Our robotics laboratory studies how birds change between ground and air. We need a crow-sized fixed-wing drone that walks, hops and jumps into flight on two bird-like legs.

1. Quantity: two a year, for our own trials. It carries no payload.
2. Take-off: from standing, with no runway or launcher. It should leave the ground at 2 m/s or more.
3. After the jump it must not sink back, so static thrust has to equal its weight at least.
4. Flight: level at 10 m/s, steered in pitch and roll, and sound in a 3 g pull-up.
5. Wingspan: 1,000 mm at most.
6. Mass: aim for 623 g ready to fly, which our flight studies assume. Above 850 g it is of no use to us.
7. Battery: our stock packs of 11.1 V and 0.7 Ah, which give 52 A at most. They measure 58 x 29 x 24 mm, weigh 52.5 g and have a 60 A XT60 plug. Pulling that one plug must cut all drives.
8. It must record the current drawn from the battery during a trial.
9. Surroundings: dry days and dry floors, 0 to 35 °C. The motors will run hot in repeated jumps.
10. Service: a damaged leg must come off and go back with hand tools, with the wings left on.
11. Cost: parts and materials below 1,500 euros for each drone.
12. Maker: a small prototype workshop with one technician for assembly. There is no money for moulds or dies. Any foam must come from its one stock grade, a fine-celled board of 150 kg/m³.

---

**What a jump asks of 740 g**

I estimate 740 g with all leads, and size the loads for that. Leaving the ground at 2 m/s takes 0.5 × 0.74 × 2² = 1.5 J. Raising the body by up to 0.2 m takes another 1.5 J. The legs must give this in one stroke, and the propeller must then hold 0.74 × 9.81 = 7.3 N until the wing lifts.

**Two driven joints a leg, with both motors at the hip**

A leg with only a hip drive can't fold and then push. A driven toe as well would add two motors of 19.8 g. So hip and ankle are driven, and the toes bend against a spring. Upper and lower limb are 120 mm each. The hip turns 150 degrees and the ankle folds by 145.

An ankle motor at the ankle would put its 19.8 g at 120 mm from the hip, and a gearbox 46 mm across halfway down the leg. I put it on the hip's axis, outboard of the hip drive, and carry its torque down the limb. A crank and pushrod would keep only sin 17.5° = 0.30 of its lever at the ends of 145 degrees. A toothed belt keeps all of it: T2.5, 6 mm wide, on two pulleys of 18 teeth.

A torsion spring beside the ankle winds as the leg folds, at 3.5 N mm a degree. Fully folded, with 5 degrees of preload, its 1.6 mm wire bears 3.5 × 150 / (π × 1.6³ / 32) = 1,300 MPa, before the coil's curvature is counted. Such wire sets not far above that, so a cycling test must show whether it has to be thicker. In a jump the belt pulls about 70 N, by estimate, or 70 × 7.16 mm = 0.5 N m. Over 137 degrees that is 1.2 J a leg. The spring adds about 0.65 J, so the two ankles give 3.7 J before the hips help.

**Nineteen to one inside a 46 mm cage**

I expect four bought geared actuators to take most of the 1,500 euros. Cheap 1,500 rpm/V outrunners with a gearbox of our own serve the cost aim better. Stepped planets give 1 + 32/9 × 51/10 = 19.13 to 1 in one stage. The drive gives 0.45 N m lasting and 1.2 N m at its peak, and 870 rpm unloaded.

With the whole weight on one leg during a step, and the centre of mass about 70 mm ahead of the ankle, the joint has to hold 7.3 × 0.070 = 0.51 N m. The spring gives 3.5 × 102 = 0.36 N m at that fold, and the motor holds the other 0.15 N m of its lasting 0.45.

The sun is a stock brass gear and the planets' wheels are stock acetal. Their ten-tooth pinions are another matter. At the peak each takes 30 N from the ring, and 30 / (0.5 × 5.3 × 0.29) = 39 MPa at the root. Acetal bears 30 to 40 MPa for long, and load is never shared evenly. So the pinions are hobbed from 6061-T6, hard anodised, and pressed into the wheels. The ring's module 0.5 teeth are printed in resin, for its fine detail. In the gearbox the ring is the wear part.

Base, spacer, bearing plate and carrier are sintered in PA12. It melts only near 180 °C, is nearly as strong across its layers as along them, and needs no tooling. In all but the spacer, seats and holes are machined afterwards. Two carbon tubes align each stack and three screws hold it together. The hip's carrier runs in a 25 x 32 x 4 mm bearing, and the ankle's in one of 15 x 21 x 4 mm with a small bearing beyond its pulley.

**Limbs and feet**

Two 4 mm square carbon tubes inboard of the belt and one of 3 mm outboard form the upper limb. They slide in their ankle sockets until the belt is taut, then epoxy fixes them. This saves an idler. Fork, hub, sole and toes are PA12, hollowed to walls of 1.1 mm where there is room.

The foot is 147 mm long from front claw to heel claw. It reaches from 77 mm ahead of the hip to 70 mm behind it in the flat-footed stance, so it stands on both feet without active balance. Silicone pads give grip.

**A wing that lets the ankles through**

In a deep crouch the ankle's axis rises 120 × sin 40° = 77 mm above the hip's, where the wing's underside would lie at 61 mm. Raising the wing clear would take almost 30 mm more height. I notch the wing instead, 170 mm wide behind the spars, and clear the ankles by 4.4 mm a side. That leaves 0.170 m² of the full 0.19.

Solid wings and ailerons would hold 2.1 litres of foam, or 315 g in the stock grade. So they are milled out from below to a roof of about 1.2 mm on 1.5 mm ribs, and closed with a laser-cut skin of 1 mm. The tail is a lattice between two such skins, and the belly guard is hollowed too.

Each half has two carbon spars of 4 x 1.5 mm. In a 3 g pull-up they bear 2,730 N mm / 8 mm³ = 340 MPa where they leave the PA12 connector, if they carry it alone. The two halves' spars don't meet, so the connector's beams alone carry the bending across the middle.

**One square tube for everything**

A moulded shell would need a tool. A 6 mm square carbon tube, 396 mm long, carries every mount, and its flats stop them from turning. Mounts are sintered clamps with M2 screws. The whole V tail tilts 40 degrees up and 25 down, driven by a servo on the tube. Each aileron has its own servo in the wing.

A bought 8 x 4 inch propeller on a 2,300 rpm/V motor pulls at the nose. At 11,400 rpm I estimate 7.3 N.

**Forty-four amperes from a small pack**

The controllers limit each leg motor to 6.5 A from the battery and the propeller to 17 A. With the electronics that makes 44 A of the pack's 52. All of it passes the XT60 plug on the left side, a 40 A fuse, which lets 44 A through for the 0.2 s of a jump, and a Hall sensor whose reading goes to a logger with a memory card. The ankle motors' leads hang in loops of 67 mm or more, where the hip's range asks 62.

**Putting it together, and taking a leg off**

Gearboxes are closed first, because their plates are pressed home by the rim. Then the limbs are built on the ankle drives, with belt and foot, and the legs go on the tube after its mounts. Tail, electronics, guard and wings follow, and the propeller comes last. A limb with its ankle drive leaves the hip by three screws, once its cable tie is cut and its leads are unplugged.

**Against the brief**

- Walking, hopping and 2 m/s: to be tested. The energy suffices on paper, 3.5 J against 3.0 with the belt kept to 65 N. Each foot begins 25 mm from the middle, so the drone tips inward whenever the other foot lifts, and the joints' encoders don't show it. Steps must be short and quick. An inertial sensor of 0.7 g, taped on the tray, lets the main board time each step by the drone's roll. Walking trials must show whether that is enough, or the soles must also reach further inward.
- Thrust equal to weight: to be tested. 7.3 N against 7.3 N leaves no margin. If it falls short, the propeller's 17 A limit must rise, for which the pack has 8 A to spare.
- Level flight at 10 m/s, and steering in pitch and roll: to be tested. Level flight needs a lift coefficient of 0.70, and the propeller's pitch speed is 19 m/s.
- 3 g pull-up: to be tested by loading the wing.
- Span: met by only 0.2 mm as drawn, so the tips are measured after gluing and sanded if need be.
- Mass: the 623 g aim is missed, by about 120 g. The dense foam is a large part of it. The 850 g limit is met by estimate, to be weighed. I know no cheap way to save 120 g with the one foam allowed, so I ask the buyer: can the flight studies be run again at the weighed mass?
- Battery and single plug: met, 44 A of 52.
- Current record: met, as all 44 A pass a 150 A sensor that the logger reads.
- Dry use and heat: no joint is sealed, which dry days allow. The temperature of motors and resin rings in repeated jumps at 35 °C is to be tested, and sets the pause between jumps. So is the pack's 44 A at 0 °C, as cold cells give less.
- Leg change with hand tools: met for the limb with its ankle drive, which three screws hold. The hip drive stays on the drone. To change it the two leg frames must be parted, which has to be tried with the wings on.
- Cost: not costed. Stock gears, hobby motors, bought carbon sections and parts without tooling serve it, but a priced parts list is needed before release.
- Two a year without moulds or dies, in the one stock foam: met.

Weak spots that stay open: the belt bears 65 N for good and a jump asks 70, so it is a wear part. The ankle motors' controllers must be set to limit the ankle's torque to 65 N × 7.16 mm = 0.465 N m. At the drive's full peak it would see 1.2 / 0.00716 = 168 N, and guards close behind it keep its teeth in mesh. The wings' thin roofs come near the foam's strength under a finger's 5 N, so the drone is carried by its backbone, and a pressed sample must show whether they need thickening.

design.py (build123d, millimetres) builds the pieces and their assembly, and ends with product, the parts list, where each made piece names the folder of its shop programs. Part 1 of 4:

FILE: design.py
"""A crow-sized fixed-wing drone that walks, hops and jumps into flight on two bird-like legs.

Airframe sizes count from the middle of the hip axis: x aft along the backbone, y to the right, z up.
Leg sizes count from the joint's axis: x along the limb, y toward its back, z outward from the drone's middle.
"""

import math
from functools import cache

from build123d import *


LEFT, RIGHT = SIDES = (-1, 1)
SIDE_NAME = {LEFT: "left", RIGHT: "right"}

# Fits
PRESS = 0.03  # a reamed bore in nylon is so much under the pin or bearing that is pressed into it
TAPPING_PILOT, TAPPING_CLEAR, TAPPING_HEAD_ROOM = 1.7, 2.4, 4.6  # of a 2.2 screw for plastics
SMALL_PILOT, SMALL_CLEAR = 1.3, 1.9  # of a 1.7 screw for plastics
GLUE, PIN_GLUE = 0.1, 0.05  # play of a glued slot, and of a glued pin
PUSH_PLAY, SLIDE_PLAY = 0.3, 0.4  # of a rod in a printed socket, which epoxy fills: to push it home, and to let it slide
PLAY = 0.1  # of a pin in a drilled eye
HOLLOW_WALL = 1.1  # round the hollows that lighten a sintered piece
LEAD_IN = 0.3
STOP_PLAY = 0.08  # a sintered stop stands so far back, as powder bakes on to it
M2_CLEAR = 2.2
M2_HEAD_ROOM = 4.4

# Backbone, a 6 x 6 carbon tube, and the clamps of its mounts (M2 screws and nuts)
TUBE, TUBE_BORE = 6, 4.4
BACKBONE_Z = 49
BACKBONE_X = (-148, 248)
CLAMP_WALL = 1.8
CLAMP_HALF = TUBE / 2 + CLAMP_WALL
CLAMP_SCREW = 4.2  # from the tube's axis
CLAMP_REACH = 6.8
CLAMP_LENGTH = 7

# Leg gearbox, 19.13 : 1 by stepped planets; the sun and the planets' wheels are stock gears, without profile shift
MODULE, PRESSURE_ANGLE, BACKLASH, UNDERCUT = 0.5, 20, 0.08, 0.07
SUN_TEETH, BIG_TEETH, SMALL_TEETH, RING_TEETH = 9, 32, 10, 51
PINION_SHIFT = 0.3  # the profile shift of the planets' pinions and of the ring, in modules
GEAR_RATIO = 1 + BIG_TEETH / SUN_TEETH * RING_TEETH / SMALL_TEETH
PLANETS = 3
PLANET_R = MODULE * (SUN_TEETH + BIG_TEETH) / 2
PLANET_PIN, PLANET_PIN_LENGTH = 2, {"hip": 16, "ankle": 12}
PINION_D, PINION_BORE = MODULE * (SMALL_TEETH + 2 + 2 * PINION_SHIFT), PLANET_PIN + 0.07  # the bore leaves room for its coat
PINION_SPIGOT, PLANET_BORE = 4, 3.95  # the stock wheel's bore is tight on a 4 mm shaft
POSTS, POST_R, POST_D, POST_FIRST, POST_SEAT = 5, 21, 2, 36, 1.7
DOWELS, TIE_SCREWS = (1, 3), (0, 2, 4)  # two posts are carbon tubes that align the stack, three are screws that hold it together
POST_LENGTH, TIE_SCREW_LENGTH, TIE_PILOT = {"hip": 26.5, "ankle": 39.5}, {"hip": 25, "ankle": 40}, 1.7
CAGE_R, RIM = 22.8, 2.4
SLEEVE_D, POST_BOSS_D, HEAD_BOSS_D, SPOKE = 4.2, 5, 6.4, 3
BASE_T, BASE_HUB_R = 3.5, 12
MOTOR_SCREW_R, MOTOR_SCREW_FIRST, MOTOR_SCREW_SINK = 9, 60, 1.7
LEG_MOTOR_D, LEG_MOTOR_H, LEG_SHAFT, MOTOR_FOOT = 28, 9.5, 2, 24
MOTOR_PILOT, PAD_TOP = MOTOR_FOOT + 0.04, BASE_T + 1  # pads on the base's spokes centre the motor
BASE_TOP, SPACER_TOP, SPACER_T = 4.7, 14, 2.4
SUN_Z = (13.3, 17.8)
RETAINER_Z = (13.4, 14.6)
RETAINER_SCREW_R, RETAINER_SCREW_HEAD, RETAINER_SCREW_LENGTH, RETAINER_SCREW_SINK = 10.7, 3.2, 6, 0.1
PLANET_Z = (14.8, 16.8, 22.6)  # underside, step, top
CARRIER_R, CARRIER_FACE = 12.2, 22.8
PILLAR, PILLAR_ROOT = ((9.2, 0.95), (13, 3.2)), ((8, 2.2), (13, 3.6))  # between two planets, 0.4 clear of their tips
RING_Z, RING_ARM_TOP = (17.1, 22.4), 19.6
RING_TIP_R, RING_ROOT_R, RING_WALL_R = 12.55, 13.55, 14.9  # its teeth are short, to clear the pinions' roots
PLANET_ROOM = 19.15  # the planets' tips sweep 18.75
MAIN_BEARING = {"hip": (25, 32, 4), "ankle": (15, 21, 4)}  # 6705 and 6702
PIVOT_BEARING = (3, 9, 2.5)  # MR93
BEARING_Z, PLATE_TOP = {"hip": 23.6, "ankle": 25.7}, {"hip": 28.4, "ankle": 30.3}
MAIN_SEAT = {"hip": MAIN_BEARING["hip"][1] - PRESS, "ankle": MAIN_BEARING["ankle"][1] + 0.04}  # the ankle's bearing is bonded
PLATE_T, SEAT_WALL, SHOULDER = 2.6, 1.6, 0.8
RING_PILOT, RING_PILOT_Z = MAIN_SEAT["hip"], (PLANET_Z[2], BEARING_Z["hip"])  # the bore of a plate that centres its ring gear
ANKLE_SHOULDER_Z = BEARING_Z["ankle"] - 0.3
MAGNET_Z = 4

# Hip flange: it clamps the hip's bearing to the carrier, carries the ankle's gearbox on three ears, and has two fingers for the hip's stop
GEARBOX_PITCH = 31.4
FLANGE_Z, FLANGE_BORE = (BEARING_Z["hip"] + MAIN_BEARING["hip"][2], GEARBOX_PITCH), 10
HIP_CARRIER_TOP, FLANGE_SCREW_R, FLANGE_SCREW_SINK = FLANGE_Z[0] - 0.1, 8.3, 2
EAR_R, EAR_ANGLES, EAR_T, SPIGOT_D, SPIGOT_H = 17.3, (-80, 80, 166), 2.5, 4.6, 2
HIP_RANGE = (-110, 40)  # the upper limb's angle to the backbone; in a crouch the ankle rises through the wing's notch

# Hip stop, a steel pin in a rubber sleeve that passes outside the flange's ears: 49 N at the drive's peak, 145 N when 0.25 J run into it
STOP_R, STOP_PIN, STOP_PIN_LENGTH, STOP_PIN_Z, STOP_BOSS_D = 24.5, 3, 10, 21, 7
HIP_BUFFER_D, HIP_BUFFER_H = 8, 2.5
FINGER = [(11, -4), (STOP_R - 5.5, -4), (STOP_R - 4, 0), (STOP_R + 2.5, 2), (STOP_R + 2.5, 8), (STOP_R - 3.5, 10), (8, 9.5)]  # outward, and beyond the pin

# Encoder board under each leg motor
ENCODER_X, ENCODER_W, ENCODER_T, ENCODER_Z = (-5, 15.6), 10, 0.8, 1.1
ENCODER_LEAD_X, ENCODER_LEAD = 14, 1.2

# A leg motor's leads leave through a channel in the base. A cover keeps them 1.8 under the bell and squeezes them by 0.2
AWG16, AWG18, AWG20, AWG22 = 3, 2.3, 1.8, 1.6  # over their silicone
PHASE_PITCH, CHANNEL_X, CHANNEL_FLOOR = 1.7, (16, CAGE_R), 3.3
COVER_T, COVER_W, COVER_TONGUE = 1, 13, ((11.3, CHANNEL_X[0]), (-3.8, 3.8))
COVER_SCREWS = [(19.5, way * 4.6) for way in SIDES]
ANCHOR_R, ANCHOR_D, ANCHOR_Z, ANCHOR_FLAT = 43.5, 5.2, (20.3, 25.8), 0.3  # where the ankle motor's leads are tied to the hip's plate

# Leg, from the middle outward
HIP_Z = CLAMP_HALF
ANKLE_DRIVE_Z = HIP_Z + GEARBOX_PITCH
PULLEY_Z = ANKLE_DRIVE_Z + PLATE_TOP["ankle"]
WHEEL_Z = (74.4, 77.7)
ANKLE_BASE_TURN = 144  # its leads leave toward the back
LIMB, MAX_FOLD = 120, 145
ROD, THIN_ROD, SOCKET_WALL = 4, 3, 1.6
ROD_Y, ROD_Z, ROD_X = 2.7, 63, (20, 103)
THIN_ROD_Z, THIN_ROD_X = 77.2, (10, 114)
LOWER_ROD_Z, LOWER_ROD_X = 53, (12, 121)
FORK_Z = (45.6, 48.9)
HUB_Z, HUB_HALF, HUB_STOP, HUB_WING_TOP = (49.4, 52), 3.8, 3, 54.6
# Stop of the straight leg, a rubber block 15 from the axis: 80 N at the drive's peak; 0.25 J press it in by 2.8 with 180 N
BUFFER_X, BUFFER_Y, BUFFER_T, STOP_Y = (-3, HUB_STOP), (12, 18), 5, (11.3, 18.3)
TIE_R, TIE_D, TIE_DEPTH = 12, 5.6, 7.5
TAKE_UP, WICK_D = 0.8, 1.5  # the rods slide in fork and cheek; with the limb laid flat and the belt pulled taut, epoxy is run in through a hole over each
PIVOT_CAP, PIVOT_EYE, FORK_EYE = 0.2, 3.4, 5.2  # a cap stands so far off each pivot bearing; its hole
PIVOT_PIN, PIVOT_SHOULDER, ANKLE_PIN_LENGTH, PULLEY_PIN_LENGTH = 3, 4.6, 30, 12
# The driving pulley's bearing is pressed flush on its pin, and the pin into the bare carrier, down to an anvil in the carrier's bore.
# The wheel slides over it, and leaves it room to float, as the main bearing holds the carrier lengthwise
FLOAT, WHEEL_SEAT = 0.3, PIVOT_BEARING[1] + 0.02
PULLEY_BEARING_Z = WHEEL_Z[0] - FLOAT

# Belt of the standard T2.5 profile, 6 x 285, on two pulleys of 18 teeth
BELT_PITCH, BELT_W, BELT_TEETH, PULLEY_TEETH = 2.5, 6, 114, 18
BELT_LAND, BELT_BACK = 0.26, 0.34  # inside and outside the pitch line
PULLEY_R = PULLEY_TEETH * BELT_PITCH / (2 * math.pi)
PULLEY_W, FLANGE_D, FLANGE_T = 6.8, 17, 0.8
PULLEY_TOP = PULLEY_Z + PULLEY_W
GUARD_R = PULLEY_R + BELT_BACK + 0.25  # guards stand nearer to the belt's back than a tooth is high, so that it can't jump

# Torsion springs: 3.5 N mm a degree at the ankle, 6.2 at the toe
ANKLE_SPRING = dict(wire=1.6, radius=9.8, pitch=1.7, turns=5, leg=18, hub_leg=13)
ANKLE_SPRING_Z = 53.2
TOE_SPRING = dict(wire=1.4, radius=4.2, pitch=1.5, turns=4, leg=12, hub_leg=12)
COIL_MIDDLE = TOE_SPRING["pitch"] * TOE_SPRING["turns"] / 2
SPRING_PRELOAD = 5  # degrees, with the leg straight and the toes flat

# Foot, from the toe's hinge
FOOT_HALF, SOLE_LENGTH, HEEL_CLAW = 28, 59, 84
SOLE_Z = (-9.5, -4.9)
PAD_T, BAR, CROSSBAR = 1, 5, 7
SPINE, SIDE_BAR, SIDE_BAR_T, SOLE_PLATE = 9, 3.5, 3.2, (13, 24)  # the middle bar carries the load, the light frame steadies it
TOES = [((-10, 0), 180, 53), ((-12, 9), 156, 42), ((-12, -9), 204, 42)]  # root, heading, length
TOE_PIN, LUG_R, LUG_W = 2, 3.4, 3.5
TOES_HALF = FOOT_HALF - LUG_W - 0.3  # over the toes' lugs, which lie between the sole's
SPRING_CHEEK_R, SPRING_CHEEK_Y = 6, (4.3, 6.8)
SPRING_NOTCH_HALF = SPRING_CHEEK_Y[1] + 0.4  # in the sole's front bar
SADDLE_TOP, TOE_RANGE = SOLE_Z[1] + 1.6, 58
SHANK_END, SHANK_ANGLE = (23.5, -2.5), 45

# Wing: SD7080 set at 7 degrees, from the foot of its nose, x along its underside; the centre of mass lies at 17 % of its chord, 20 % with the legs trailing
CHORD, HALF_SPAN, WING_SETTING, DIHEDRAL = 190, 500, 6, 1  # the chord line stands 1 degree steeper than the underside
WING_AT = (-15, 72)
# The shop's one foam is a fine-celled board of 150 kg/m3, seven times a solid wing's EPP: wing and aileron are cored out over a flat skin
SKIN_T, SKIN_FRONT, CORE_R = 1, 7, 3.2
SECTION = [(SKIN_FRONT, SKIN_T), (2, 2.1), (0, 4.8), (2.4, 7.9), (9.5, 11.1), (19, 13.5), (38, 16), (57, 16.7), (76, 16.3), (95, 15.2), (114, 13.5),
           (131, 11.6), (160, 7.5), (CHORD, 2.6)]
ROOT_GAP, NOTCH_X, NOTCH_Y = 0.3, 74, 85  # the notch lets both ankles through
# Ribs part it into bays about 18 wide, under an even roof of 1.2: a finger's 5 N give 1.6 MPa in it, of the foam's 2
RIB_T, TIP_T, SPAR_WEB = 1.5, 2.5, 3.6
CEILING = [(8.5, 128.5, 9.5), (12.5, 128.5, 10.6), (16, 121, 11.5), (20.5, 111.5, 12.5), (26, 101, 13.5), (34.5, 87.5, 14.5), (41, 78, 15), (50.5, 67, 15.4)]  # from, to, height
ROOT_BAYS, INNER_BAYS, OUTER_BAYS = 3, 6, 13  # ahead of the notch, from it to the servo, and from there to the tip
WINDOWS = [(11, 27, 8), (32, 47, 12), (50.5, 66, 13), (71, 88, 12.5), (91.5, 108, 11), (111.5, 126, 9)]  # through the ribs, which stand on posts and straddle the spars
AILERON_BAYS = [[(3.4, 26.5, 5.4)], [(5.6, 26.5, 6.6), (5.6, 12.2, 8.7)], [(28, 52, 2.5), (28, 34.6, 5.4)]]  # along its span, ahead of a web and behind it
HINGE_X, HINGE_GAP, HINGE_BEVEL, HINGE_LAND = 131, 1.2, 26, 1.5  # the gap closes at 25 degrees up
SPARS_X, SPAR_T, SPAR_H, SPAR_Y = (29.5, 68.5), 1.5, 4, (1.5, 420)
SEAM_W, SEAM_END = 0.5, 496  # each spar's slit runs on to the tip
BEAM_W, BEAM_Y, CONNECTOR_Z, BED_PLAY = 5.2, 24, (-3.5, 5.5), 0.6
CONNECTOR_CLAMPS_X = (20, 44)
TAPE_W, TAPE_T = 10, 0.1
AILERON_SERVO = (43.5, 224, 5)  # its axis at the ears
SERVO_POCKET_X, SERVO_POCKET_Y, SERVO_BED_Y, SERVO_LEAD = (31.5, 66.5), (202, 233), (209, 226), (52, 205)
HATCH_X, HATCH_Y, HATCH_GAP = (32, 66.2), (208, 231), 0.2  # under each servo
HORN_X, HORN_T, HORN_EYE, HORN_DEPTH = (5.5, 31), 1.5, (3.5, -12.5), 5  # from the hinge
PUSHROD_D, PUSHROD_BEND, PUSHROD_LEG, KEEPER_Y = 1, 1.5, 5.2, -0.9

# Servo, 23.5 x 8, from its axis at the underside of its ears
SERVO_X, SERVO_W, SERVO_Z = (-17.5, 6), 8, (-14.5, 2)
SERVO_HOLES_X, SERVO_EAR_T = (-20, 8.5), 1.2
ARM_LENGTH, ARM_Z = 15, (3, 4.6)
ARM_MID = sum(ARM_Z) / 2

# Tail
TAIL_PIVOT, TAIL_SETTING, TAIL_DIHEDRAL = (235, 90), 3, 27
TAIL_T, TAIL_BEND_R, TAIL_APEX, BRACKET_T = 5, 10, 0.5, 1.6  # the keel is rolled
TAIL_LAYERS = {"top skin": (0, 1), "plate": (1, 4), "bottom skin": (4, TAIL_T)}  # a lattice between two skins, for the shop's dense foam
TAIL_EDGE, TAIL_RIB, TAIL_CELLS, TAIL_PAD = 3, 1.5, 6, (42, 24)  # the skins span 19 at the root: they buckle at 0.4 MPa, twice what a pull-up asks
TAIL_OUTLINE = [(4.5, 0), (1, 66), (165, 219), (225, 219), (123, 0)]  # aft of the pivot, along the plate from the keel
TAIL_SCREW, TAIL_HOLE, TAIL_PIN = (29, 13), 3.6, 2  # the screws' nuts and washers
TAIL_SERVO, TAIL_ARM_LEAN = (92.5, 58.2), 10  # the arm stands more upright, so that it lifts the tail by 40 degrees
TAIL_HOLDER_X, SERVO_HOLDER_X, LEG_REST_X = 227, 67.5, (183, 198)
LEG_REST_SCREW = (188, 36)
LEVER_LENGTH, LEVER_W, LEVER_T = 17, 4, 1.5
LINK_Y = -CLAMP_HALF - ARM_MID
BRACKET_HALF, TAIL_PIN_LENGTH = LEVER_T / 2 - LINK_Y, 18
CLEVIS_LENGTH, CLEVIS_HALF, CLEVIS_SEAT, CLEVIS_PIN, TAIL_ROD_D = 17, 3, 9, 1.5, 2

# Propeller drive
PROP_MOTOR_AT, THRUST_OFFSET = (-152, 49), 7
PROP_SCREW_R, PROP_PLATE_T, PROP_SEAT, PROP_HUB = 9.5, 3, 19, 6.5
PROP_SHAFT_END = 32
PROP_D, PROP_PITCH, PROP_TURN = 203, 101.6, 37
MOTOR_CLAMP_SCREW = (-142, 42)

# Belly guard
GUARD_BOTTOM = [(-157, 31), (-147, 20), (-128, 8), (-100, -6), (-55, -20.5), (0, -29), (55, -20), (105, 0), (145, 21), (180, 43)]
GUARD_TOP = [(172, 52), (146, 31), (110, 10), (76, -3), (45, -10), (0, -12), (-53, -9), (-92, 3), (-118, 18), (-130, 33)]
GUARD_HALF, GUARD_FLAT_X, GUARD_END_HALF, GUARD_STEP = 29, (-35, 45), (17, 19), 104  # behind the step it is as narrow as its strut
NOSE_BLOCK, BULKHEAD, STRUT = (-135, -125, 60), (53, 61, 55), (110, 117, 52)  # from, to, top
GUARD_TROUGH_R = 9.2  # the shop's dense foam is hollowed under battery and boards
GUARD_TROUGHS = [  # from and to, across, floor; they leave about 2 of wall and bottom, and 4 under the gearboxes
    *[(x, (-half, half), floor) for x, half, floor in (
        ((-129, -105), 17.5, 11.5), ((-124, -100), 21.5, 8.5), ((-121, -97), 22, 7), ((-118, -94), 22.5, 5.5), ((-115, -91), 23, 4), ((-112, -88), 23, 2.5),
        ((-109, -85), 23.5, 1), ((-106, -82), 24, -0.5), ((-103, -78), 24, -2), ((-100, -74), 24.5, -3.5), ((-96, -70), 25, -5), ((-93, -65), 25, -6.5),
        ((-89, -60), 25.5, -8), ((-84, -55), 25.5, -9.5), ((-80, -50), 26, -11), ((-75, -45), 26, -12.5), ((-70, -40), 26.5, -14), ((-65, -35), 26.5, -15.5),
        ((-59, 49), 27, -17), ((-53, 49), 27, -18.5), ((-47, 47), 27, -20), ((-41, 41), 27, -21.5), ((-34, 34), 27, -23), ((-25, 26), 27, -24.5))],
    *[((30, 57.5), y, -16.5) for y in ((-26.5, -4.5), (4.5, 26.5))],  # two flutes in the bulkhead's front
    *[((63, x), (-half, half), floor) for x, half, floor in ((81.5, 24.5, -8), (85, 24, -6.5), (88, 23.5, -5), (92, 22.5, -3.5), (95, 22, -2), (98, 21, -0.5), (102, 19.5, 1))]]  # behind it
STRUT_HALF, GEARBOX_NOTCH_R, GUARD_FILLET = 7, 25, 3.2

# Tray, battery and boards
TRAY_X, TRAY_HALF, TRAY_CLAMPS_X, TRAY_REST_X = (-108, -21), 14.5, (-102, -30), -59
DECK_Z = BACKBONE_Z + CLAMP_HALF
TRAY_REACH = 8.4  # its clamps keep the battery off their screws
BATTERY_X, BATTERY_Z, BATTERY_CAP = (-112, -54), (16.6, BACKBONE_Z - TRAY_REACH), 14
STRAP_X, STRAP_T = (-84, -65), 1.2
BOARD_L, BOARD_W, BOARD_T = 41, 30, 1.6
BOARD_WALL_X, BOARD_AT = (24.5, 26.1), (17, 13.5)
CAN_PLUG_Y, ENCODER_PLUG_Y, PHASE_PLUG_Y, MAIN_BOARD_AT = 5.6, 13.2, 25, (-42.5, 53)
SENSOR_X, SENSOR_TERMINAL = -52, (8.5, 4, 13)  # the ends of its two heavy terminals, from its middle on the deck
BUS_X, BUS_Z = -54, DECK_Z + 18.6  # the distribution board, taped on the current sensor's housing
FUSE_D, FUSE_LENGTH, FUSE_AT = 5, 15, (-33.5, -25, 78)  # in the battery's plus lead
FRAME_SCREW_X, FRAME_SCREW_Z, FRAME_TIE, FRAME_SLIT = 8, 5.2, (12, 21.8), 0.8

PITCH = 16
LEFT_LIMB_SLOPE = 38
TOE_BEND = {LEFT: 0, RIGHT: 25}
TOE_HEIGHT = PAD_T - SOLE_Z[0]

ON_FLOOR = (Align.CENTER, Align.CENTER, Align.MIN)
CUT = Mode.SUBTRACT


def sin(degrees):
    return math.sin(math.radians(degrees))


def cos(degrees):
    return math.cos(math.radians(degrees))


def tan(degrees):
    return math.tan(math.radians(degrees))


def spot(radius, degrees):
    return radius * cos(degrees), radius * sin(degrees)


def about(middle, size):
    return middle - size / 2, middle + size / 2


def block(x, y, z, mode=Mode.ADD):
    """A box between two limits on each axis."""
    with Locations((sum(x) / 2, sum(y) / 2, sum(z) / 2)):
        Box(abs(x[1] - x[0]), abs(y[1] - y[0]), abs(z[1] - z[0]), mode=mode)


def disc(d, z, mode=Mode.ADD):
    """A cylinder on the z axis between two heights."""
    with Locations((0, 0, min(z))):
        Cylinder(d / 2, abs(z[1] - z[0]), align=ON_FLOOR, mode=mode)


def cross_hole(d, x, z, length=40):
    with Locations((x, 0, z)):
        Cylinder(d / 2, length, rotation=(90, 0, 0), mode=CUT)


def lead_in(d, z, way):
    """The chamfer of a bore whose mouth at z opens toward way (+1 up, -1 down)."""
    radii = (d / 2 - LEAD_IN, d / 2 + LEAD_IN)[::way]
    with Locations((0, 0, z - way * LEAD_IN)):
        Cone(*radii, 2 * LEAD_IN, mode=CUT)


def square_socket(size, floor, mouth, y, z, play=PUSH_PLAY):
    """The socket of a square rod that lies along x, with a lead-in."""
    way = math.copysign(1, mouth - floor)
    block((floor, mouth), about(y, size + play), about(z, size + play), CUT)
    rim = Plane((mouth, y, z), x_dir=(0, 1, 0), z_dir=(-way, 0, 0)) * Face(Wire.make_rect(*[size + play + 2 * LEAD_IN] * 2))
    add(Solid.extrude_taper(rim, (-way * LEAD_IN, 0, 0), 45), mode=CUT)


def patch(x, y, mode=Mode.ADD):
    """A rectangle between two limits on each axis."""
    with Locations((sum(x) / 2, sum(y) / 2)):
        Rectangle(abs(x[1] - x[0]), abs(y[1] - y[0]), mode=mode)


def mirrored(part):
    return mirror(part, about=Plane.XZ)


# ---------------------------------------------------------------- gearbox

def gear_face(teeth, root=None, tip=None, thinning=BACKLASH / 2, shift=0):
    """An involute gear's outline, with a tooth on +x; of standard depth, unless root and tip are given."""
    pitch = MODULE * teeth / 2
    base, root, tip = pitch * cos(PRESSURE_ANGLE), root or pitch - (1.25 - shift) * MODULE, tip or pitch + (1 + shift) * MODULE
    involute = lambda r: math.sqrt(r * r / base**2 - 1) - math.acos(base / r)
    thickness = MODULE * (math.pi / 2 + 2 * shift * tan(PRESSURE_ANGLE)) - thinning
    half = lambda r: math.degrees(thickness / (2 * pitch) + involute(pitch) - involute(max(r, base)))
    foot, step, edges = max(root, base), 360 / teeth, []
    for middle in (k * step for k in range(teeth)):
        for way in (-1, 1):
            edges.append(Edge.make_three_point_arc(*(spot(r, middle + way * half(r)) for r in (foot, (foot + tip) / 2, tip))))
            if root < foot:
                neck, undercut = (root + foot) / 2, UNDERCUT if teeth < 17 and not shift else 0
                ends = [spot(r, middle + way * half(foot)) for r in (root, foot)]
                waist = spot(neck, middle + way * (half(foot) - math.degrees(undercut / neck)))
                edges.append(Edge.make_three_point_arc(ends[0], waist, ends[1]) if undercut else Edge.make_line(*ends))
        edges.append(Edge.make_line(spot(tip, middle - half(tip)), spot(tip, middle + half(tip))))
        edges.append(Edge.make_line(spot(root, middle + half(foot)), spot(root, middle + step - half(foot))))
    return Face(Wire(edges))


def cage_face(hub_r, hub_bore=0):
    """A rim with five post bosses, on five spokes from a hub."""
    with BuildSketch() as cage:
        Circle(CAGE_R)
        Circle(CAGE_R - RIM, mode=CUT)
        Circle(hub_r)
        with PolarLocations(POST_R / 2, POSTS, POST_FIRST):
            Rectangle(POST_R, SPOKE)
        with PolarLocations(POST_R, POSTS, POST_FIRST):
            Circle(POST_BOSS_D / 2)
        if hub_bore:
            Circle(hub_bore / 2, mode=CUT)
    return cage.sketch


def post_places(which=range(POSTS)):
    return [spot(POST_R, POST_FIRST + k * 360 / POSTS) for k in which]


def post_bores(z, screw_hole):
    """Two bores that are pressed on the tubes, and three holes for the screws."""
    for which, d in ((DOWELS, POST_D - PRESS), (TIE_SCREWS, screw_hole)):
        with Locations(*post_places(which)):
            disc(d, z, CUT)
            lead_in(d, z[0], -1)


def hexagon(across_flats, z, turn=0):
    with BuildPart() as prism:
        with BuildSketch(Plane.XY.offset(z[0])):
            RegularPolygon(across_flats / 2, 6, major_radius=False, rotation=turn)
        extrude(amount=z[1] - z[0])
    return prism.part


def make_gearbox_base():
    tabs = sorted({way * angle for angle in EAR_ANGLES for way in SIDES})  # for a left flange or a right one
    with BuildPart() as base:
        extrude(cage_face(BASE_HUB_R), amount=RIM)
        disc(2 * BASE_HUB_R, (0, BASE_T))
        with PolarLocations(POST_R, POSTS, POST_FIRST):
            disc(HEAD_BOSS_D, (0, BASE_T))
            disc(POST_BOSS_D, (BASE_T, BASE_TOP))
            block((-POST_R, 0), about(0, SPOKE), (0, BASE_T))
        block((0, CHANNEL_X[0]), about(0, COVER_W), (0, BASE_T))
        block(CHANNEL_X, about(0, COVER_W), (0, BASE_TOP))
        with PolarLocations(BASE_HUB_R, POSTS, POST_FIRST):
            block((-0.3, 1.6), about(0, SPOKE), (0, PAD_TOP))
        disc(MOTOR_PILOT, (BASE_T, PAD_TOP), CUT)
        lead_in(MOTOR_PILOT, PAD_TOP, 1)
        block((-EAR_R, 1 - BASE_HUB_R), about(0, 2 * SPOKE), (0, BASE_T))  # web between the two tabs beside a spoke
        with Locations(*[Rot(0, 0, angle) * Pos(EAR_R, 0) for angle in tabs]):
            block((BASE_HUB_R - EAR_R - 1, 0), about(0, SPOKE), (0, BASE_T))
            disc(SPIGOT_D + 2.8, (0, BASE_T))
            disc(SPIGOT_D + 0.6, (BASE_T, PAD_TOP))
            disc(SPIGOT_D + 0.2, (0, SPIGOT_H + 0.1), CUT)
            lead_in(SPIGOT_D + 0.2, 0, -1)
            disc(TAPPING_CLEAR, (0, PAD_TOP), CUT)
        block((ENCODER_X[0] - 0.2, CHANNEL_X[0]), about(0, ENCODER_W + 0.4), (ENCODER_Z, BASE_T), CUT)  # encoder's bed
        block((ENCODER_LEAD_X - 2, CHANNEL_X[0]), about(0, ENCODER_W - 2), (0, ENCODER_Z), CUT)  # window under its solder joints
        block(CHANNEL_X, about(0, 3 * PHASE_PITCH + 0.3), (CHANNEL_FLOOR, BASE_TOP), CUT)
        block(CHANNEL_X, about(0, ENCODER_LEAD + 0.2), (CHANNEL_FLOOR - ENCODER_LEAD, CHANNEL_FLOOR), CUT)
        with Locations(*COVER_SCREWS):
            disc(SMALL_PILOT, (0, BASE_TOP), CUT)
        with PolarLocations(MOTOR_SCREW_R - 0.5, 2, MOTOR_SCREW_FIRST + 60, 240):  # two lightening holes under the motor
            disc(4.6, (0, BASE_T), CUT)
        with PolarLocations(MOTOR_SCREW_R, 3, MOTOR_SCREW_FIRST):
            disc(M2_CLEAR, (0, BASE_T), CUT)
            disc(M2_HEAD_ROOM, (0, MOTOR_SCREW_SINK), CUT)
        with PolarLocations(POST_R, POSTS, POST_FIRST):
            disc(POST_D + PIN_GLUE, (0, BASE_TOP), CUT)
            lead_in(POST_D + PIN_GLUE, BASE_TOP, 1)
            disc(M2_HEAD_ROOM - 0.1, (0, POST_SEAT), CUT)
    return base.part


def make_lead_cover():
    """Its tongue reaches under the bell's rim, into the notch of the motor's foot."""
    with BuildPart() as cover:
        with BuildSketch():
            patch(CHANNEL_X, about(0, COVER_W))
            patch(*COVER_TONGUE)
            with Locations(*COVER_SCREWS):
                Circle(SMALL_CLEAR / 2, mode=CUT)
        extrude(amount=COVER_T)
    return cover.part


def make_gearbox_spacer():
    with BuildPart() as spacer:
        disc(2 * CAGE_R, (SPACER_TOP - SPACER_T, SPACER_TOP))
        disc(2 * (CAGE_R - RIM), (BASE_TOP, SPACER_TOP), CUT)
        with PolarLocations(POST_R, POSTS, POST_FIRST):
            disc(SLEEVE_D + 0.4, (BASE_TOP, SPACER_TOP))
            disc(POST_D + 0.6, (BASE_TOP, SPACER_TOP), CUT)
    return spacer.part


def make_ring_gear():
    """It hangs on the five posts; its lugs centre it in the plate, and in a hip they shut the bearing's outer ring in."""
    pilot = (RING_PILOT - 0.06) / 2
    with BuildPart() as ring:
        disc(2 * RING_WALL_R, RING_Z)
        with BuildSketch(Plane.XZ) as side:
            Polygon((RING_WALL_R - 0.8, RING_Z[0]), (pilot, RING_Z[0]), (pilot, RING_PILOT_Z[1]), (RING_WALL_R, RING_PILOT_Z[1]),
                    (RING_WALL_R - 0.8, RING_Z[1]), align=None)
        lug = revolve(side.sketch, Axis.Z, 12, mode=Mode.PRIVATE)
        with PolarLocations(0, POSTS, POST_FIRST - 6):
            add(lug)
        with PolarLocations(POST_R, POSTS, POST_FIRST):
            block((RING_WALL_R - POST_R, 0), about(0, SPOKE), (RING_Z[0], RING_ARM_TOP))
            disc(SLEEVE_D, (SPACER_TOP, RING_ARM_TOP))
            disc(POST_D + PLAY, (SPACER_TOP, RING_ARM_TOP), CUT)
            lead_in(POST_D + PLAY, SPACER_TOP, -1)
        disc(2 * PLANET_ROOM, (SPACER_TOP, RING_Z[0]), CUT)
        teeth = gear_face(RING_TEETH, RING_TIP_R, RING_ROOT_R, -BACKLASH, PINION_SHIFT)
        extrude(Pos(0, 0, RING_Z[0]) * teeth, amount=RING_Z[1] - RING_Z[0], dir=(0, 0, 1), mode=CUT)
    return ring.part


def bearing_plate(joint, boss_from, screw_hole):
    """The plate that closes a gearbox, with the seat of the main bearing and a lip for its outer ring."""
    _, outside, width = MAIN_BEARING[joint]
    top = PLATE_TOP[joint]
    with BuildPart() as plate:
        extrude(Pos(0, 0, top) * cage_face(outside / 2), amount=-PLATE_T)
        disc(outside + 2 * SEAT_WALL, (boss_from, top))
        with PolarLocations(POST_R, POSTS, POST_FIRST):
            disc(SLEEVE_D, (RING_ARM_TOP, top))
            block((RING_WALL_R - POST_R, 0), about(0, SPOKE), (RING_PILOT_Z[0], top))
        post_bores((RING_ARM_TOP, top), screw_hole)
        for d, z in ((RING_PILOT, RING_PILOT_Z), (MAIN_SEAT[joint], (boss_from, BEARING_Z[joint] + width))):
            disc(d, z, CUT)
            lead_in(d, z[0], -1)
        disc(outside - 2 * SHOULDER, (boss_from, top), CUT)
    return plate.part


def make_hip_bearing_plate():
    """The tie screws form their threads in it. It also has the boss of the stop pin, and an arm with a post for a cable tie."""
    top, flat, lip = PLATE_TOP["hip"], ANCHOR_R - ANCHOR_FLAT, 0.6
    with BuildPart() as plate:
        add(bearing_plate("hip", RING_PILOT_Z[0], TIE_PILOT))
        block((MAIN_SEAT["hip"] / 2 + 0.5, STOP_R), about(0, STOP_BOSS_D - 1), (RING_PILOT_Z[0], top))
        with BuildSketch(Plane.XY.offset(top)):
            Polygon((STOP_R, -STOP_BOSS_D / 2 + 0.5), (flat, -SPOKE / 2), (flat, SPOKE / 2), (STOP_R, STOP_BOSS_D / 2 - 0.5), align=None)
        extrude(amount=-PLATE_T)
        with Locations((ANCHOR_R, 0, ANCHOR_Z[0])):
            disc(ANCHOR_D, (0, top - ANCHOR_Z[0]))
            disc(ANCHOR_D + 2 * lip, (0, lip))  # keeps the tie on
            with Locations((0, 0, lip)):
                Cone(ANCHOR_D / 2 + lip, ANCHOR_D / 2, lip, align=ON_FLOOR)
        block((flat, flat + ANCHOR_D), about(0, 2 * ANCHOR_D), (ANCHOR_Z[0], top), CUT)
        with Locations((STOP_R, 0)):
            disc(STOP_BOSS_D, (STOP_PIN_Z, top))
            disc(STOP_PIN - PRESS, (STOP_PIN_Z, top), CUT)
            lead_in(STOP_PIN, top, 1)
    return plate.part


def make_hip_buffer():
    with BuildPart() as buffer:
        disc(HIP_BUFFER_D, (0, HIP_BUFFER_H))
        disc(STOP_PIN, (0, HIP_BUFFER_H), CUT)
    return buffer.part


def rod_sockets(floor, mouth, z, play=PUSH_PLAY):
    for y in (-ROD_Y, ROD_Y):
        square_socket(ROD, floor, mouth, y, z, play)


SOCKET_HALF = ROD_Y + ROD / 2 + SOCKET_WALL


def make_ankle_bearing_plate():
    """It also has the socket of the upper limb's two rods, braced to the nearest posts."""
    z, top, mouth = ROD_Z - ANKLE_DRIVE_Z, PLATE_TOP["ankle"], ROD_X[0] + 14
    with BuildPart() as plate:
        add(bearing_plate("ankle", BEARING_Z["ankle"], M2_CLEAR))
        block((MAIN_BEARING["ankle"][1] / 2 + 0.5, ROD_X[0]), about(0, 2 * SOCKET_HALF - 2), (top - PLATE_T, top))
        with BuildSketch(Plane.XY.offset(top)):
            Circle(CAGE_R)
            Circle(CAGE_R - RIM, mode=CUT)
            Polygon((0, 0), spot(2 * CAGE_R, 4 - POST_FIRST), spot(2 * CAGE_R, POST_FIRST - 4), align=None, mode=Mode.INTERSECT)
        extrude(amount=2 * (z - top))
        block((ROD_X[0] - 2, mouth), about(0, 2 * SOCKET_HALF), (2 * z - top, top))
        rod_sockets(ROD_X[0], mouth, z)
    return plate.part


def carrier_pillars(top):
    """Three pillars for the retainer's screws, under a carrier's plate that ends at top."""
    with BuildPart() as pillars:
        disc(2 * CARRIER_R, (CARRIER_FACE, top))
        for corners, end in ((PILLAR, RETAINER_Z[1]), (PILLAR_ROOT, PLANET_Z[1] + 0.5)):
            with BuildSketch(Plane.XY.offset(end)):
                with PolarLocations(0, PLANETS, 180 / PLANETS):
                    Polygon(*[(r, -half) for r, half in corners], *corners[::-1], align=None)
                Circle(CARRIER_R, mode=Mode.INTERSECT)
            extrude(amount=CARRIER_FACE - end)
        with PolarLocations(RETAINER_SCREW_R, PLANETS, 180 / PLANETS):
            disc(SMALL_PILOT, (RETAINER_Z[1], RETAINER_Z[0] + RETAINER_SCREW_LENGTH + 1), CUT)
    return pillars.part


def planet_pin_holes(z):
    with PolarLocations(PLANET_R, PLANETS):
        disc(PLANET_PIN - PRESS, z, CUT)
        lead_in(PLANET_PIN, z[0], -1)


def clover(z):
    """The bore of a hip's carrier and flange, widened between their screws."""
    disc(FLANGE_BORE, z, CUT)
    with PolarLocations(FLANGE_BORE / 2 - 1, PLANETS):
        disc(7, z, CUT)


def make_hip_planet_carrier():
    bore, z = MAIN_BEARING["hip"][0], (CARRIER_FACE, HIP_CARRIER_TOP)
    with BuildPart() as carrier:
        disc(bore + PRESS, z)
        chamfer(carrier.edges().group_by(Axis.Z)[-1], LEAD_IN)
        disc(bore + 2 * SHOULDER, (CARRIER_FACE, BEARING_Z["hip"]))
        add(carrier_pillars(BEARING_Z["hip"]))
        clover(z)
        planet_pin_holes(z)
        with PolarLocations(FLANGE_SCREW_R, PLANETS, 180 / PLANETS):
            disc(TAPPING_PILOT, (CARRIER_FACE - 1, HIP_CARRIER_TOP), CUT)
    return carrier.part


def pulley_face():
    outside = PULLEY_R - BELT_LAND - 0.02
    with BuildSketch() as pulley:
        Circle(outside)
        with PolarLocations(outside, PULLEY_TEETH):  # T2.5 grooves
            Polygon((0.2, -0.95), (0.2, 0.95), (-0.85, 0.52), (-0.85, -0.52), align=None, mode=CUT)
    return pulley.sketch


DRIVE_PULLEY_TOP = PULLEY_BEARING_Z - FLOAT - ANKLE_DRIVE_Z
PULLEY_PIN_END = PULLEY_BEARING_Z + PIVOT_BEARING[2] - PULLEY_PIN_LENGTH - ANKLE_DRIVE_Z


def make_ankle_planet_carrier():
    """Carrier, journal and driving pulley in one; the bearing slides over the teeth."""
    bore, journal_top = MAIN_BEARING["ankle"][0], PLATE_TOP["ankle"]
    with BuildPart() as carrier:
        disc(bore + PRESS, (CARRIER_FACE, journal_top))
        chamfer(carrier.edges().group_by(Axis.Z)[-1], LEAD_IN)
        disc(bore + 2 * SHOULDER, (CARRIER_FACE, BEARING_Z["ankle"]))
        add(carrier_pillars(ANKLE_SHOULDER_Z))
        extrude(Pos(0, 0, journal_top) * pulley_face(), amount=DRIVE_PULLEY_TOP - journal_top)
        disc(FLANGE_BORE - 1, (CARRIER_FACE, PULLEY_PIN_END), CUT)
        disc(PIVOT_PIN - PRESS, (CARRIER_FACE, DRIVE_PULLEY_TOP), CUT)
        lead_in(PIVOT_PIN, DRIVE_PULLEY_TOP, 1)
        planet_pin_holes((CARRIER_FACE, ANKLE_SHOULDER_Z))
    return carrier.part


def make_planet_retainer():
    """Holds the far ends of the planets' pins; it is screwed to the carrier's pillars."""
    rim = RETAINER_SCREW_HEAD / 2 + RETAINER_SCREW_SINK
    with BuildPart() as retainer:
        disc(2 * CARRIER_R + 1.6, RETAINER_Z)
        disc(9, RETAINER_Z, CUT)
        with PolarLocations(PLANET_R, PLANETS):
            disc(PLANET_PIN + PIN_GLUE, RETAINER_Z, CUT)
            lead_in(PLANET_PIN + PIN_GLUE, RETAINER_Z[1], 1)
        with PolarLocations(RETAINER_SCREW_R, PLANETS, 180 / PLANETS):
            disc(SMALL_CLEAR, RETAINER_Z, CUT)
            with Locations((0, 0, RETAINER_Z[0])):
                Cone(rim, SMALL_CLEAR / 2, rim - SMALL_CLEAR / 2, align=ON_FLOOR, mode=CUT)
    return retainer.part

def make_left_hip_flange():
    """x is the ankle base's x. The planets' pins dowel it to the carrier."""
    low, top = FLANGE_Z
    hub_r = MAIN_BEARING["hip"][0] / 2 + SHOULDER
    ears = [Rot(0, 0, angle) * Pos(EAR_R, 0) for angle in EAR_ANGLES]
    with BuildPart() as flange:
        disc(2 * hub_r, FLANGE_Z)
        with BuildSketch(Plane.XY.offset(top)):
            with Locations(*ears):
                Circle(SPIGOT_D / 2)
                Polygon((-6, -5.5), spot(SPIGOT_D / 2, -62), spot(SPIGOT_D / 2, 62), (-6, 5.5), align=None)
            for end, way in zip(HIP_RANGE, (1, -1)):  # at each end of the range a finger takes the buffer in a hollow seat
                with Locations(Rot(0, 0, 90 - ANKLE_BASE_TURN - end)):
                    Polygon(*[(u, way * v) for u, v in FINGER][::way], align=None)
                    with Locations((STOP_R, 0)):
                        Circle(HIP_BUFFER_D / 2 + STOP_PLAY / 2, mode=CUT)
        extrude(amount=-EAR_T)
        with Locations(*ears):
            disc(SPIGOT_D, (top, top + SPIGOT_H))
            disc(TAPPING_PILOT, (low, top + SPIGOT_H), CUT)
        clover(FLANGE_Z)
        planet_pin_holes(FLANGE_Z)
        with PolarLocations(FLANGE_SCREW_R, PLANETS, 180 / PLANETS):
            disc(TAPPING_CLEAR, FLANGE_Z, CUT)
            disc(TAPPING_HEAD_ROOM, (top - FLANGE_SCREW_SINK, top), CUT)
    return flange.part


def make_right_hip_flange():
    return mirrored(make_left_hip_flange())


def make_sun_gear():
    low, top = SUN_Z
    with BuildPart() as sun:
        extrude(Pos(0, 0, low) * gear_face(SUN_TEETH), amount=top - low, dir=(0, 0, 1))
        with Locations((0, 0, top)):  # its teeth are chamfered, to find their way between the planets
            Cone(2.3 + top - low, 2.3, top - low, align=(Align.CENTER, Align.CENTER, Align.MAX), mode=Mode.INTERSECT)
        disc(LEG_SHAFT - 0.02, SUN_Z, CUT)
    return sun.part


def make_planet_gear():
    """A planet's wheel. It is pressed on its pinion in a jig that lines up a tooth of each on +x.
    That tooth is marked with a pen, and points outward when the planet goes into the ring."""
    low, step, _ = PLANET_Z
    with BuildPart() as planet:
        extrude(Pos(0, 0, low) * gear_face(BIG_TEETH), amount=step - low, dir=(0, 0, 1))
        disc(PLANET_BORE, (low, step), CUT)
    return planet.part


def make_planet_pinion():
    """Hard anodised; bore and teeth run in PTFE grease. A straight knurl on its spigot takes the wheel's torque, and is not drawn."""
    low, step, top = PLANET_Z
    tip = PINION_D / 2 - LEAD_IN
    with BuildPart() as pinion:
        extrude(Pos(0, 0, step) * gear_face(SMALL_TEETH, shift=PINION_SHIFT), amount=top - step, dir=(0, 0, 1))
        with Locations((0, 0, step)):  # its teeth are chamfered, to find their way into the ring
            Cone(tip + top - step, tip, top - step, align=ON_FLOOR, mode=Mode.INTERSECT)
        disc(PINION_SPIGOT, (low, step))
        chamfer(pinion.edges().group_by(Axis.Z)[0], LEAD_IN)
        disc(PINION_BORE, (low, top), CUT)
        lead_in(PINION_BORE, top, 1)
    return pinion.part


def make_encoder_board():
    with BuildPart() as board:
        block(ENCODER_X, about(0, ENCODER_W), (0, ENCODER_T))
    return board.part


# ---------------------------------------------------------------- limbs

def make_leg_frame():
    """Half of the clamp round the backbone, the seat of a hip gearbox, and two walls for motor boards. x is up."""
    fingers_x, (inside, outside) = (-3, 29), BOARD_WALL_X
    tie_x, tie_y = FRAME_TIE
    with BuildPart() as frame:
        with BuildSketch():
            Circle(BASE_HUB_R + 0.5)
            with PolarLocations(BASE_HUB_R + 2, 3, MOTOR_SCREW_FIRST - 60):  # hollowed between the motor's screws
                Circle(5.3, mode=CUT)
            for way in (-1, 1):
                patch((0, BACKBONE_Z), about(way * FRAME_SCREW_X, 4))
            patch(about(BACKBONE_Z, 16), about(0, 22))
            with Locations((tie_x, tie_y), (tie_x, -tie_y)):
                Circle(2.8)
        extrude(amount=HIP_Z)
        block(about(BACKBONE_Z, 16), about(0, 7), (HIP_Z, HIP_Z + 2))  # pad over the backbone
        block(about(tie_x, 4), about(0, 2 * outside), (0, 4))  # the tie bar passes a leg's tilt on to the other half
        for x in fingers_x:
            block(about(x, 1.8), about(0, 2 * outside), (0, 4))
        for way in (-1, 1):
            block(fingers_x, (way * inside, way * outside), (0, 3))
            for x in fingers_x:
                with BuildSketch(Plane.YZ.offset(x)):
                    Polygon(*[(way * y, z) for y, z in ((inside - 1, 0), (outside, 0), (outside, 24), (outside - HOLLOW_WALL, 24))][::way], align=None)
                extrude(amount=3, both=True)
            # each leg is a channel, open toward the other half
            block((tie_x + 2, BACKBONE_Z - 8), about(way * FRAME_SCREW_X, 4 - 2 * HOLLOW_WALL), (0, HIP_Z - HOLLOW_WALL), CUT)
        block(about(BACKBONE_Z, TUBE), about(0, 24), (0, TUBE / 2), CUT)
        block(about(BACKBONE_Z, 22), about(0, 24), (0, FRAME_SLIT), CUT)  # the halves don't meet here, so their screws squeeze the backbone
        with Locations((BACKBONE_Z, 0)), GridLocations(2 * FRAME_SCREW_Z, 2 * FRAME_SCREW_X, 2, 2):
            disc(M2_CLEAR, (0, HIP_Z), CUT)
        with Locations((tie_x, tie_y)):  # one tie screw comes from each side
            disc(TAPPING_CLEAR, (0, HIP_Z), CUT)
        with Locations((tie_x, -tie_y)):
            disc(TAPPING_PILOT, (0, HIP_Z), CUT)
        disc(11, (0, HIP_Z), CUT)
        with PolarLocations(MOTOR_SCREW_R, 3, MOTOR_SCREW_FIRST):  # three spigots locate the gearbox's base
            disc(M2_HEAD_ROOM - 0.2, (HIP_Z, HIP_Z + MOTOR_SCREW_SINK))
            disc(M2_CLEAR, (0, HIP_Z + MOTOR_SCREW_SINK), CUT)
            disc(M2_HEAD_ROOM, (0, 2.5), CUT)
    return frame.part


def pivot_seat(z, way, depth=PIVOT_BEARING[2], eye=PIVOT_EYE):
    """The seat of a pivot bearing, open at z toward way."""
    seat = PIVOT_BEARING[1]
    disc(seat - PRESS, (z, z - way * depth), CUT)
    lead_in(seat, z, way)
    disc(seat - 0.8, (z, z - way * (depth + PIVOT_CAP)), CUT)
    disc(eye, (z, z - way * 6), CUT)


def make_outer_wheel():
    with BuildPart() as wheel:
        extrude(Pos(0, 0, WHEEL_Z[0]) * cage_face(6.5), amount=WHEEL_Z[1] - WHEEL_Z[0])
        block((0, CAGE_R + 2), about(0, THIN_ROD + 4), WHEEL_Z)
        block((THIN_ROD_X[0], CAGE_R + 2), about(0, THIN_ROD + PUSH_PLAY), about(THIN_ROD_Z, THIN_ROD), CUT)
        with PolarLocations(POST_R, POSTS, POST_FIRST):
            disc(SLEEVE_D, (PULLEY_Z, WHEEL_Z[0]))
        post_bores((PULLEY_Z, WHEEL_Z[1]), TIE_PILOT)
        with BuildSketch(Plane.XZ) as side:  # a belt guard under each of the three spokes that cross the belt where it wraps round the pulley
            foot = PULLEY_Z + 1
            Polygon((GUARD_R + 0.5, foot), (GUARD_R + 2, foot), (GUARD_R + 5, WHEEL_Z[0]), (GUARD_R, WHEEL_Z[0]), (GUARD_R, foot + 0.5), align=None)
        guard = extrude(side.sketch, amount=SPOKE / 2, both=True, mode=Mode.PRIVATE)
        with PolarLocations(0, 3, POST_FIRST + 360 / POSTS, 3 * 360 / POSTS):
            add(guard)
        disc(WHEEL_SEAT, (WHEEL_Z[0], WHEEL_Z[0] + PIVOT_BEARING[2]), CUT)
        lead_in(WHEEL_SEAT, WHEEL_Z[0], -1)
        disc(PIVOT_EYE, WHEEL_Z, CUT)
    return wheel.part


def make_belt_flange():
    """Closes the ankle's pulley, and bears on the inner ring of the cheek's bearing."""
    with BuildPart() as flange:
        disc(FLANGE_D, (PULLEY_TOP, PULLEY_TOP + FLANGE_T))
        disc(PIVOT_SHOULDER, (PULLEY_TOP, WHEEL_Z[0]))
        disc(PIVOT_PIN + PIN_GLUE, (PULLEY_TOP, WHEEL_Z[0]), CUT)
        lead_in(PIVOT_PIN + PIN_GLUE, PULLEY_TOP, -1)
    return flange.part


def belt_point(s, out):
    """The point s along the belt, clockwise from the top of the hip's pulley, and so far outside the pitch line."""
    r, half = PULLEY_R + out, BELT_TEETH * BELT_PITCH / 2
    if s >= half:
        x, y = belt_point(s - half, out)
        return LIMB - x, -y
    if s < LIMB:
        return s, r
    x, y = spot(r, 90 - math.degrees((s - LIMB) / PULLEY_R))
    return LIMB + x, y


def make_belt():
    tooth = [(-0.75, 0), (-0.5, 0.7), (0.5, 0.7), (0.75, 0)]
    inside = [belt_point((k + 0.5) * BELT_PITCH + s, -BELT_LAND - depth) for k in range(BELT_TEETH) for s, depth in tooth]
    with BuildPart() as belt:
        with BuildSketch():
            with Locations((LIMB / 2, 0)):
                SlotCenterToCenter(LIMB, 2 * (PULLEY_R + BELT_BACK))
            Polygon(*inside[::-1], align=None, mode=CUT)
        extrude(amount=BELT_W)
    return belt.part


FORK_R, HUB_R, ARBOR_D, FLUTE_D = 11, 10.8, 15.4, 6.2
TIES = [(0, way * TIE_R) for way in SIDES]
FORK_SEAT = PIVOT_BEARING[2] - (HUB_Z[0] - FORK_Z[1])  # the bearing stands proud of it, up to the hub


def make_left_ankle_fork():
    """The inner cheek with both stops, a wall up to the socket of the two rods, a slot for the spring's leg, and a middle plate with two bosses for the outer cheek."""
    mouth, near, far, web = -28, -15, -20, 4
    spring_r, wire, pitch, turns = (ANKLE_SPRING[size] for size in ("radius", "wire", "pitch", "turns"))
    back, under = spring_r + 3, 2 * ROD_Z - PULLEY_Z
    buttress = [(BUFFER_X[0], STOP_Y[0]), (BUFFER_X[0], STOP_Y[1]), (BUFFER_X[0] - 3, STOP_Y[1]), (near, back), (near, STOP_Y[0])]
    with BuildPart() as fork:
        with BuildSketch(Plane.XY.offset(FORK_Z[0])):
            Circle(FORK_R)
            Polygon((far, -SOCKET_HALF), (0, -FORK_R), (BUFFER_X[0] + 1, 0), (BUFFER_X[0] + 1, STOP_Y[1]), *buttress[2:4], (far, back), align=None)
        extrude(amount=FORK_Z[1] - FORK_Z[0])
        with BuildSketch(Plane.XY.offset(FORK_Z[1])):  # backs the buffer of the straight leg
            Polygon(*buttress, align=None)
        extrude(amount=BUFFER_T)
        block((far, near), (web, back), (FORK_Z[1], under))
        with BuildSketch(Plane.XZ):
            Polygon((near, FORK_Z[0]), (near, under), (far - 4, under), (far, FORK_Z[1]), (far, FORK_Z[0]), align=None)
        extrude(amount=web, both=True)
        block((mouth, near), about(0, 2 * SOCKET_HALF), (under, PULLEY_Z))
        block((far, near + 1), (web, back), (under - 2, PULLEY_Z))
        block((far, near + 1), about(spring_r, wire + 0.04), about(ANKLE_SPRING_Z + pitch * turns, 2 * pitch), CUT)
        with Locations(Rot(0, 0, -MAX_FOLD)):  # stop of the folded leg
            block((15.5, 20), (-HUB_HALF - 4, -HUB_HALF - STOP_PLAY), (FORK_Z[0], LOWER_ROD_Z + 2))
        with BuildSketch(Plane.XY.offset(PULLEY_Z)):  # middle plate, open toward the foot for the hub
            Polygon((far, -SOCKET_HALF), (-1.2, -TIE_R - 2.5), (0, -TIE_R), (0, TIE_R), (-0.3, TIE_R + 2.7), (far, back), align=None)
            with Locations(*TIES):
                Circle(TIE_D / 2)
            Circle(ARBOR_D / 2 + 0.4, mode=CUT)
        extrude(amount=-PLATE_T)
        with Locations(*TIES):
            disc(TIE_D, (PULLEY_Z, WHEEL_Z[0]))
            disc(TAPPING_PILOT, (WHEEL_Z[0] - TIE_DEPTH, WHEEL_Z[0]), CUT)
        with BuildSketch(Plane.YZ) as side:  # a belt guard on each boss
            Polygon((GUARD_R, PULLEY_Z + 1), (GUARD_R + 1, PULLEY_Z), (TIE_R - 2, PULLEY_Z), (TIE_R - 2, PULLEY_TOP - 0.4), (GUARD_R + 0.5, PULLEY_TOP - 0.4),
                    (GUARD_R, PULLEY_TOP - 0.9), align=None)
        guard = extrude(side.sketch, amount=SPOKE / 2, both=True, mode=Mode.PRIVATE)
        with PolarLocations(0, 2):
            add(guard)
        rod_sockets(ROD_X[1] - LIMB + TAKE_UP, mouth, ROD_Z, SLIDE_PLAY)
        with Locations(((mouth + near) / 2, 0)), GridLocations(1, 2 * ROD_Y, 1, 2):
            disc(WICK_D, (ROD_Z, PULLEY_Z), CUT)
        with BuildSketch(Plane.XY.offset(FORK_Z[1])):  # the cheek is hollow under the hub, and the wall behind the spring
            Circle(FORK_R - HOLLOW_WALL)
            Circle(PIVOT_BEARING[1] / 2 + SEAT_WALL, mode=CUT)
        extrude(amount=FORK_Z[0] + HOLLOW_WALL - FORK_Z[1], mode=CUT)
        with BuildSketch(Plane.XZ):
            Polygon((near, FORK_Z[1]), (near, under), (far - 4 + HOLLOW_WALL, under), (far + HOLLOW_WALL, FORK_Z[1]), align=None)
        extrude(amount=web - HOLLOW_WALL, both=True, mode=CUT)
        pivot_seat(FORK_Z[1], 1, FORK_SEAT, FORK_EYE)
    return fork.part


def make_right_ankle_fork():
    return mirrored(make_left_ankle_fork())


def make_ankle_buffer():
    with BuildPart() as buffer:
        block(BUFFER_X, about(0, BUFFER_Y[1] - BUFFER_Y[0]), (0, BUFFER_T))
    return buffer.part


def make_ankle_cheek():
    size, mouth, floor = THIN_ROD + 2 * SOCKET_WALL, -15, THIN_ROD_X[1] - LIMB + TAKE_UP
    with BuildPart() as cheek:
        with BuildSketch(Plane.XY.offset(WHEEL_Z[0])):
            Circle(6.5)
            SlotCenterToCenter(2 * TIE_R, TIE_D, rotation=90)
        extrude(amount=WHEEL_Z[1] - WHEEL_Z[0])
        block((mouth, floor + 1.2), about(0, size), (WHEEL_Z[0], THIN_ROD_Z + size / 2))
        square_socket(THIN_ROD, floor, mouth, 0, THIN_ROD_Z, SLIDE_PLAY)
        with Locations(((mouth + floor) / 2, 0)):
            disc(WICK_D, (THIN_ROD_Z, THIN_ROD_Z + size), CUT)
        with Locations(*TIES):
            disc(TAPPING_CLEAR, WHEEL_Z, CUT)
        pivot_seat(WHEEL_Z[0], -1)
    return cheek.part


def ankle_hub(fold):
    """The lower rod's socket, the spring's arbor and slot, and the driven pulley, whose teeth are clocked to the belt."""
    mouth, jaw = 26, 3.8
    spring_r, wire = ANKLE_SPRING["radius"], ANKLE_SPRING["wire"]
    wing = [(13, spring_r + jaw), (HUB_STOP + 2.5, STOP_Y[1]), (HUB_STOP, STOP_Y[1])]
    with BuildPart() as hub:
        with BuildSketch(Plane.XY.offset(HUB_Z[0])):
            Circle(HUB_R)
            Polygon((HUB_STOP, -HUB_HALF), (mouth, -HUB_HALF), (mouth, HUB_HALF), *wing, align=None)
        extrude(amount=HUB_Z[1] - HUB_Z[0])
        with BuildSketch(Plane.XY.offset(HUB_Z[1])):  # meets the buffer with its whole face
            Polygon((HUB_STOP, STOP_Y[0]), (13, STOP_Y[0]), *wing, align=None)
        extrude(amount=HUB_WING_TOP - HUB_Z[1])
        block((HUB_R, mouth), about(0, 2 * HUB_HALF), (HUB_Z[0], 2 * LOWER_ROD_Z - HUB_Z[0]))
        square_socket(ROD, LOWER_ROD_X[0], mouth, 0, LOWER_ROD_Z)
        block((9, 13), about(spring_r, 2 * jaw), (HUB_Z[0], HUB_WING_TOP))
        block((9, 13), about(spring_r, wire + 0.04), (HUB_Z[1], HUB_WING_TOP), CUT)
        disc(ARBOR_D, (HUB_Z[0], PULLEY_Z))
        with PolarLocations(ARBOR_D / 2 - 0.8, 5):  # flutes under the spring lighten it
            disc(FLUTE_D, (HUB_Z[1], PULLEY_Z - HOLLOW_WALL), CUT)
        extrude(Pos(0, 0, PULLEY_Z) * Rot(0, 0, fold) * pulley_face(), amount=PULLEY_W)
        with BuildSketch(Plane.XY.offset(HUB_Z[0])):  # relief: only the inner ring of the fork's bearing is touched
            Circle(PIVOT_BEARING[1] / 2 + 0.5)
            Circle(PIVOT_SHOULDER / 2, mode=CUT)
        extrude(amount=0.4, mode=CUT)
        with BuildSketch(Plane.XY.offset(HUB_Z[0])):  # the disc is hollow, except on the side of rod and stop
            Circle(HUB_R - HOLLOW_WALL)
            Circle(PIVOT_BEARING[1] / 2 + 0.5, mode=CUT)
            patch((HUB_STOP, HUB_R), (-HUB_HALF, HUB_R), CUT)
        extrude(amount=HUB_Z[1] - HOLLOW_WALL - HUB_Z[0], mode=CUT)
        disc(PIVOT_PIN - PRESS, (HUB_Z[0], PULLEY_TOP), CUT)
        lead_in(PIVOT_PIN, PULLEY_TOP, 1)
    return hub.part


def make_left_ankle_hub():
    return ankle_hub(FOLD[LEFT])


def make_right_ankle_hub():
    return mirrored(ankle_hub(FOLD[RIGHT]))


def torsion_spring(wound, wire, radius, pitch, turns, leg, hub_leg):
    """A right-hand coil from (radius, 0, 0) with two straight legs, wound so many degrees past its whole turns."""
    with BuildPart() as spring:
        with BuildLine() as path:
            coil = Helix(pitch, pitch * (turns + wound / 360), radius)
            first = Line(coil @ 0 - Vector(0, hub_leg), coil @ 0)
            Line(coil @ 1, coil @ 1 + Vector(spot(leg, 90 + wound)))
        with BuildSketch(Plane(first @ 0, z_dir=first % 0)):
            Circle(wire / 2)
        sweep(path=path.wire())
    return spring.part


def make_left_ankle_spring():
    return torsion_spring(FOLD[LEFT], **ANKLE_SPRING)


def make_right_ankle_spring():
    return mirrored(torsion_spring(FOLD[RIGHT], **ANKLE_SPRING))


def make_left_toe_spring():
    return torsion_spring(TOE_BEND[LEFT], **TOE_SPRING)


def make_right_toe_spring():
    return torsion_spring(TOE_BEND[RIGHT], **TOE_SPRING)


# ---------------------------------------------------------------- foot

CLAW = 13
FOOT_CORE_Z = (SOLE_Z[0] + HOLLOW_WALL, SOLE_Z[1] - HOLLOW_WALL)  # sole and palm are hollow between these, and keep 85 % of their stiffness


def digit(length):
    """A round-backed toe along +x that ends in a hooked claw."""
    low, top = SOLE_Z
    knuckle = length - CLAW
    with BuildPart() as toe:
        block((0, knuckle), about(0, BAR), SOLE_Z)
        fillet(toe.edges().filter_by(Axis.X).group_by(Axis.Z)[-1], 1.8)
        with BuildSketch(Plane.XZ):
            with BuildLine():
                Polyline((knuckle - 4, top - 0.4), (knuckle - 4, low), (knuckle + 2, low), (knuckle + 4, low + 1.8), (length - 4, low + 1.8),
                         (length - 2, low), (length, low))
                ThreePointArc((length, low), (length - 6, top - 0.1), (knuckle - 4, top - 0.4))
            make_face()
        extrude(amount=1.5, both=True)
    return toe.part
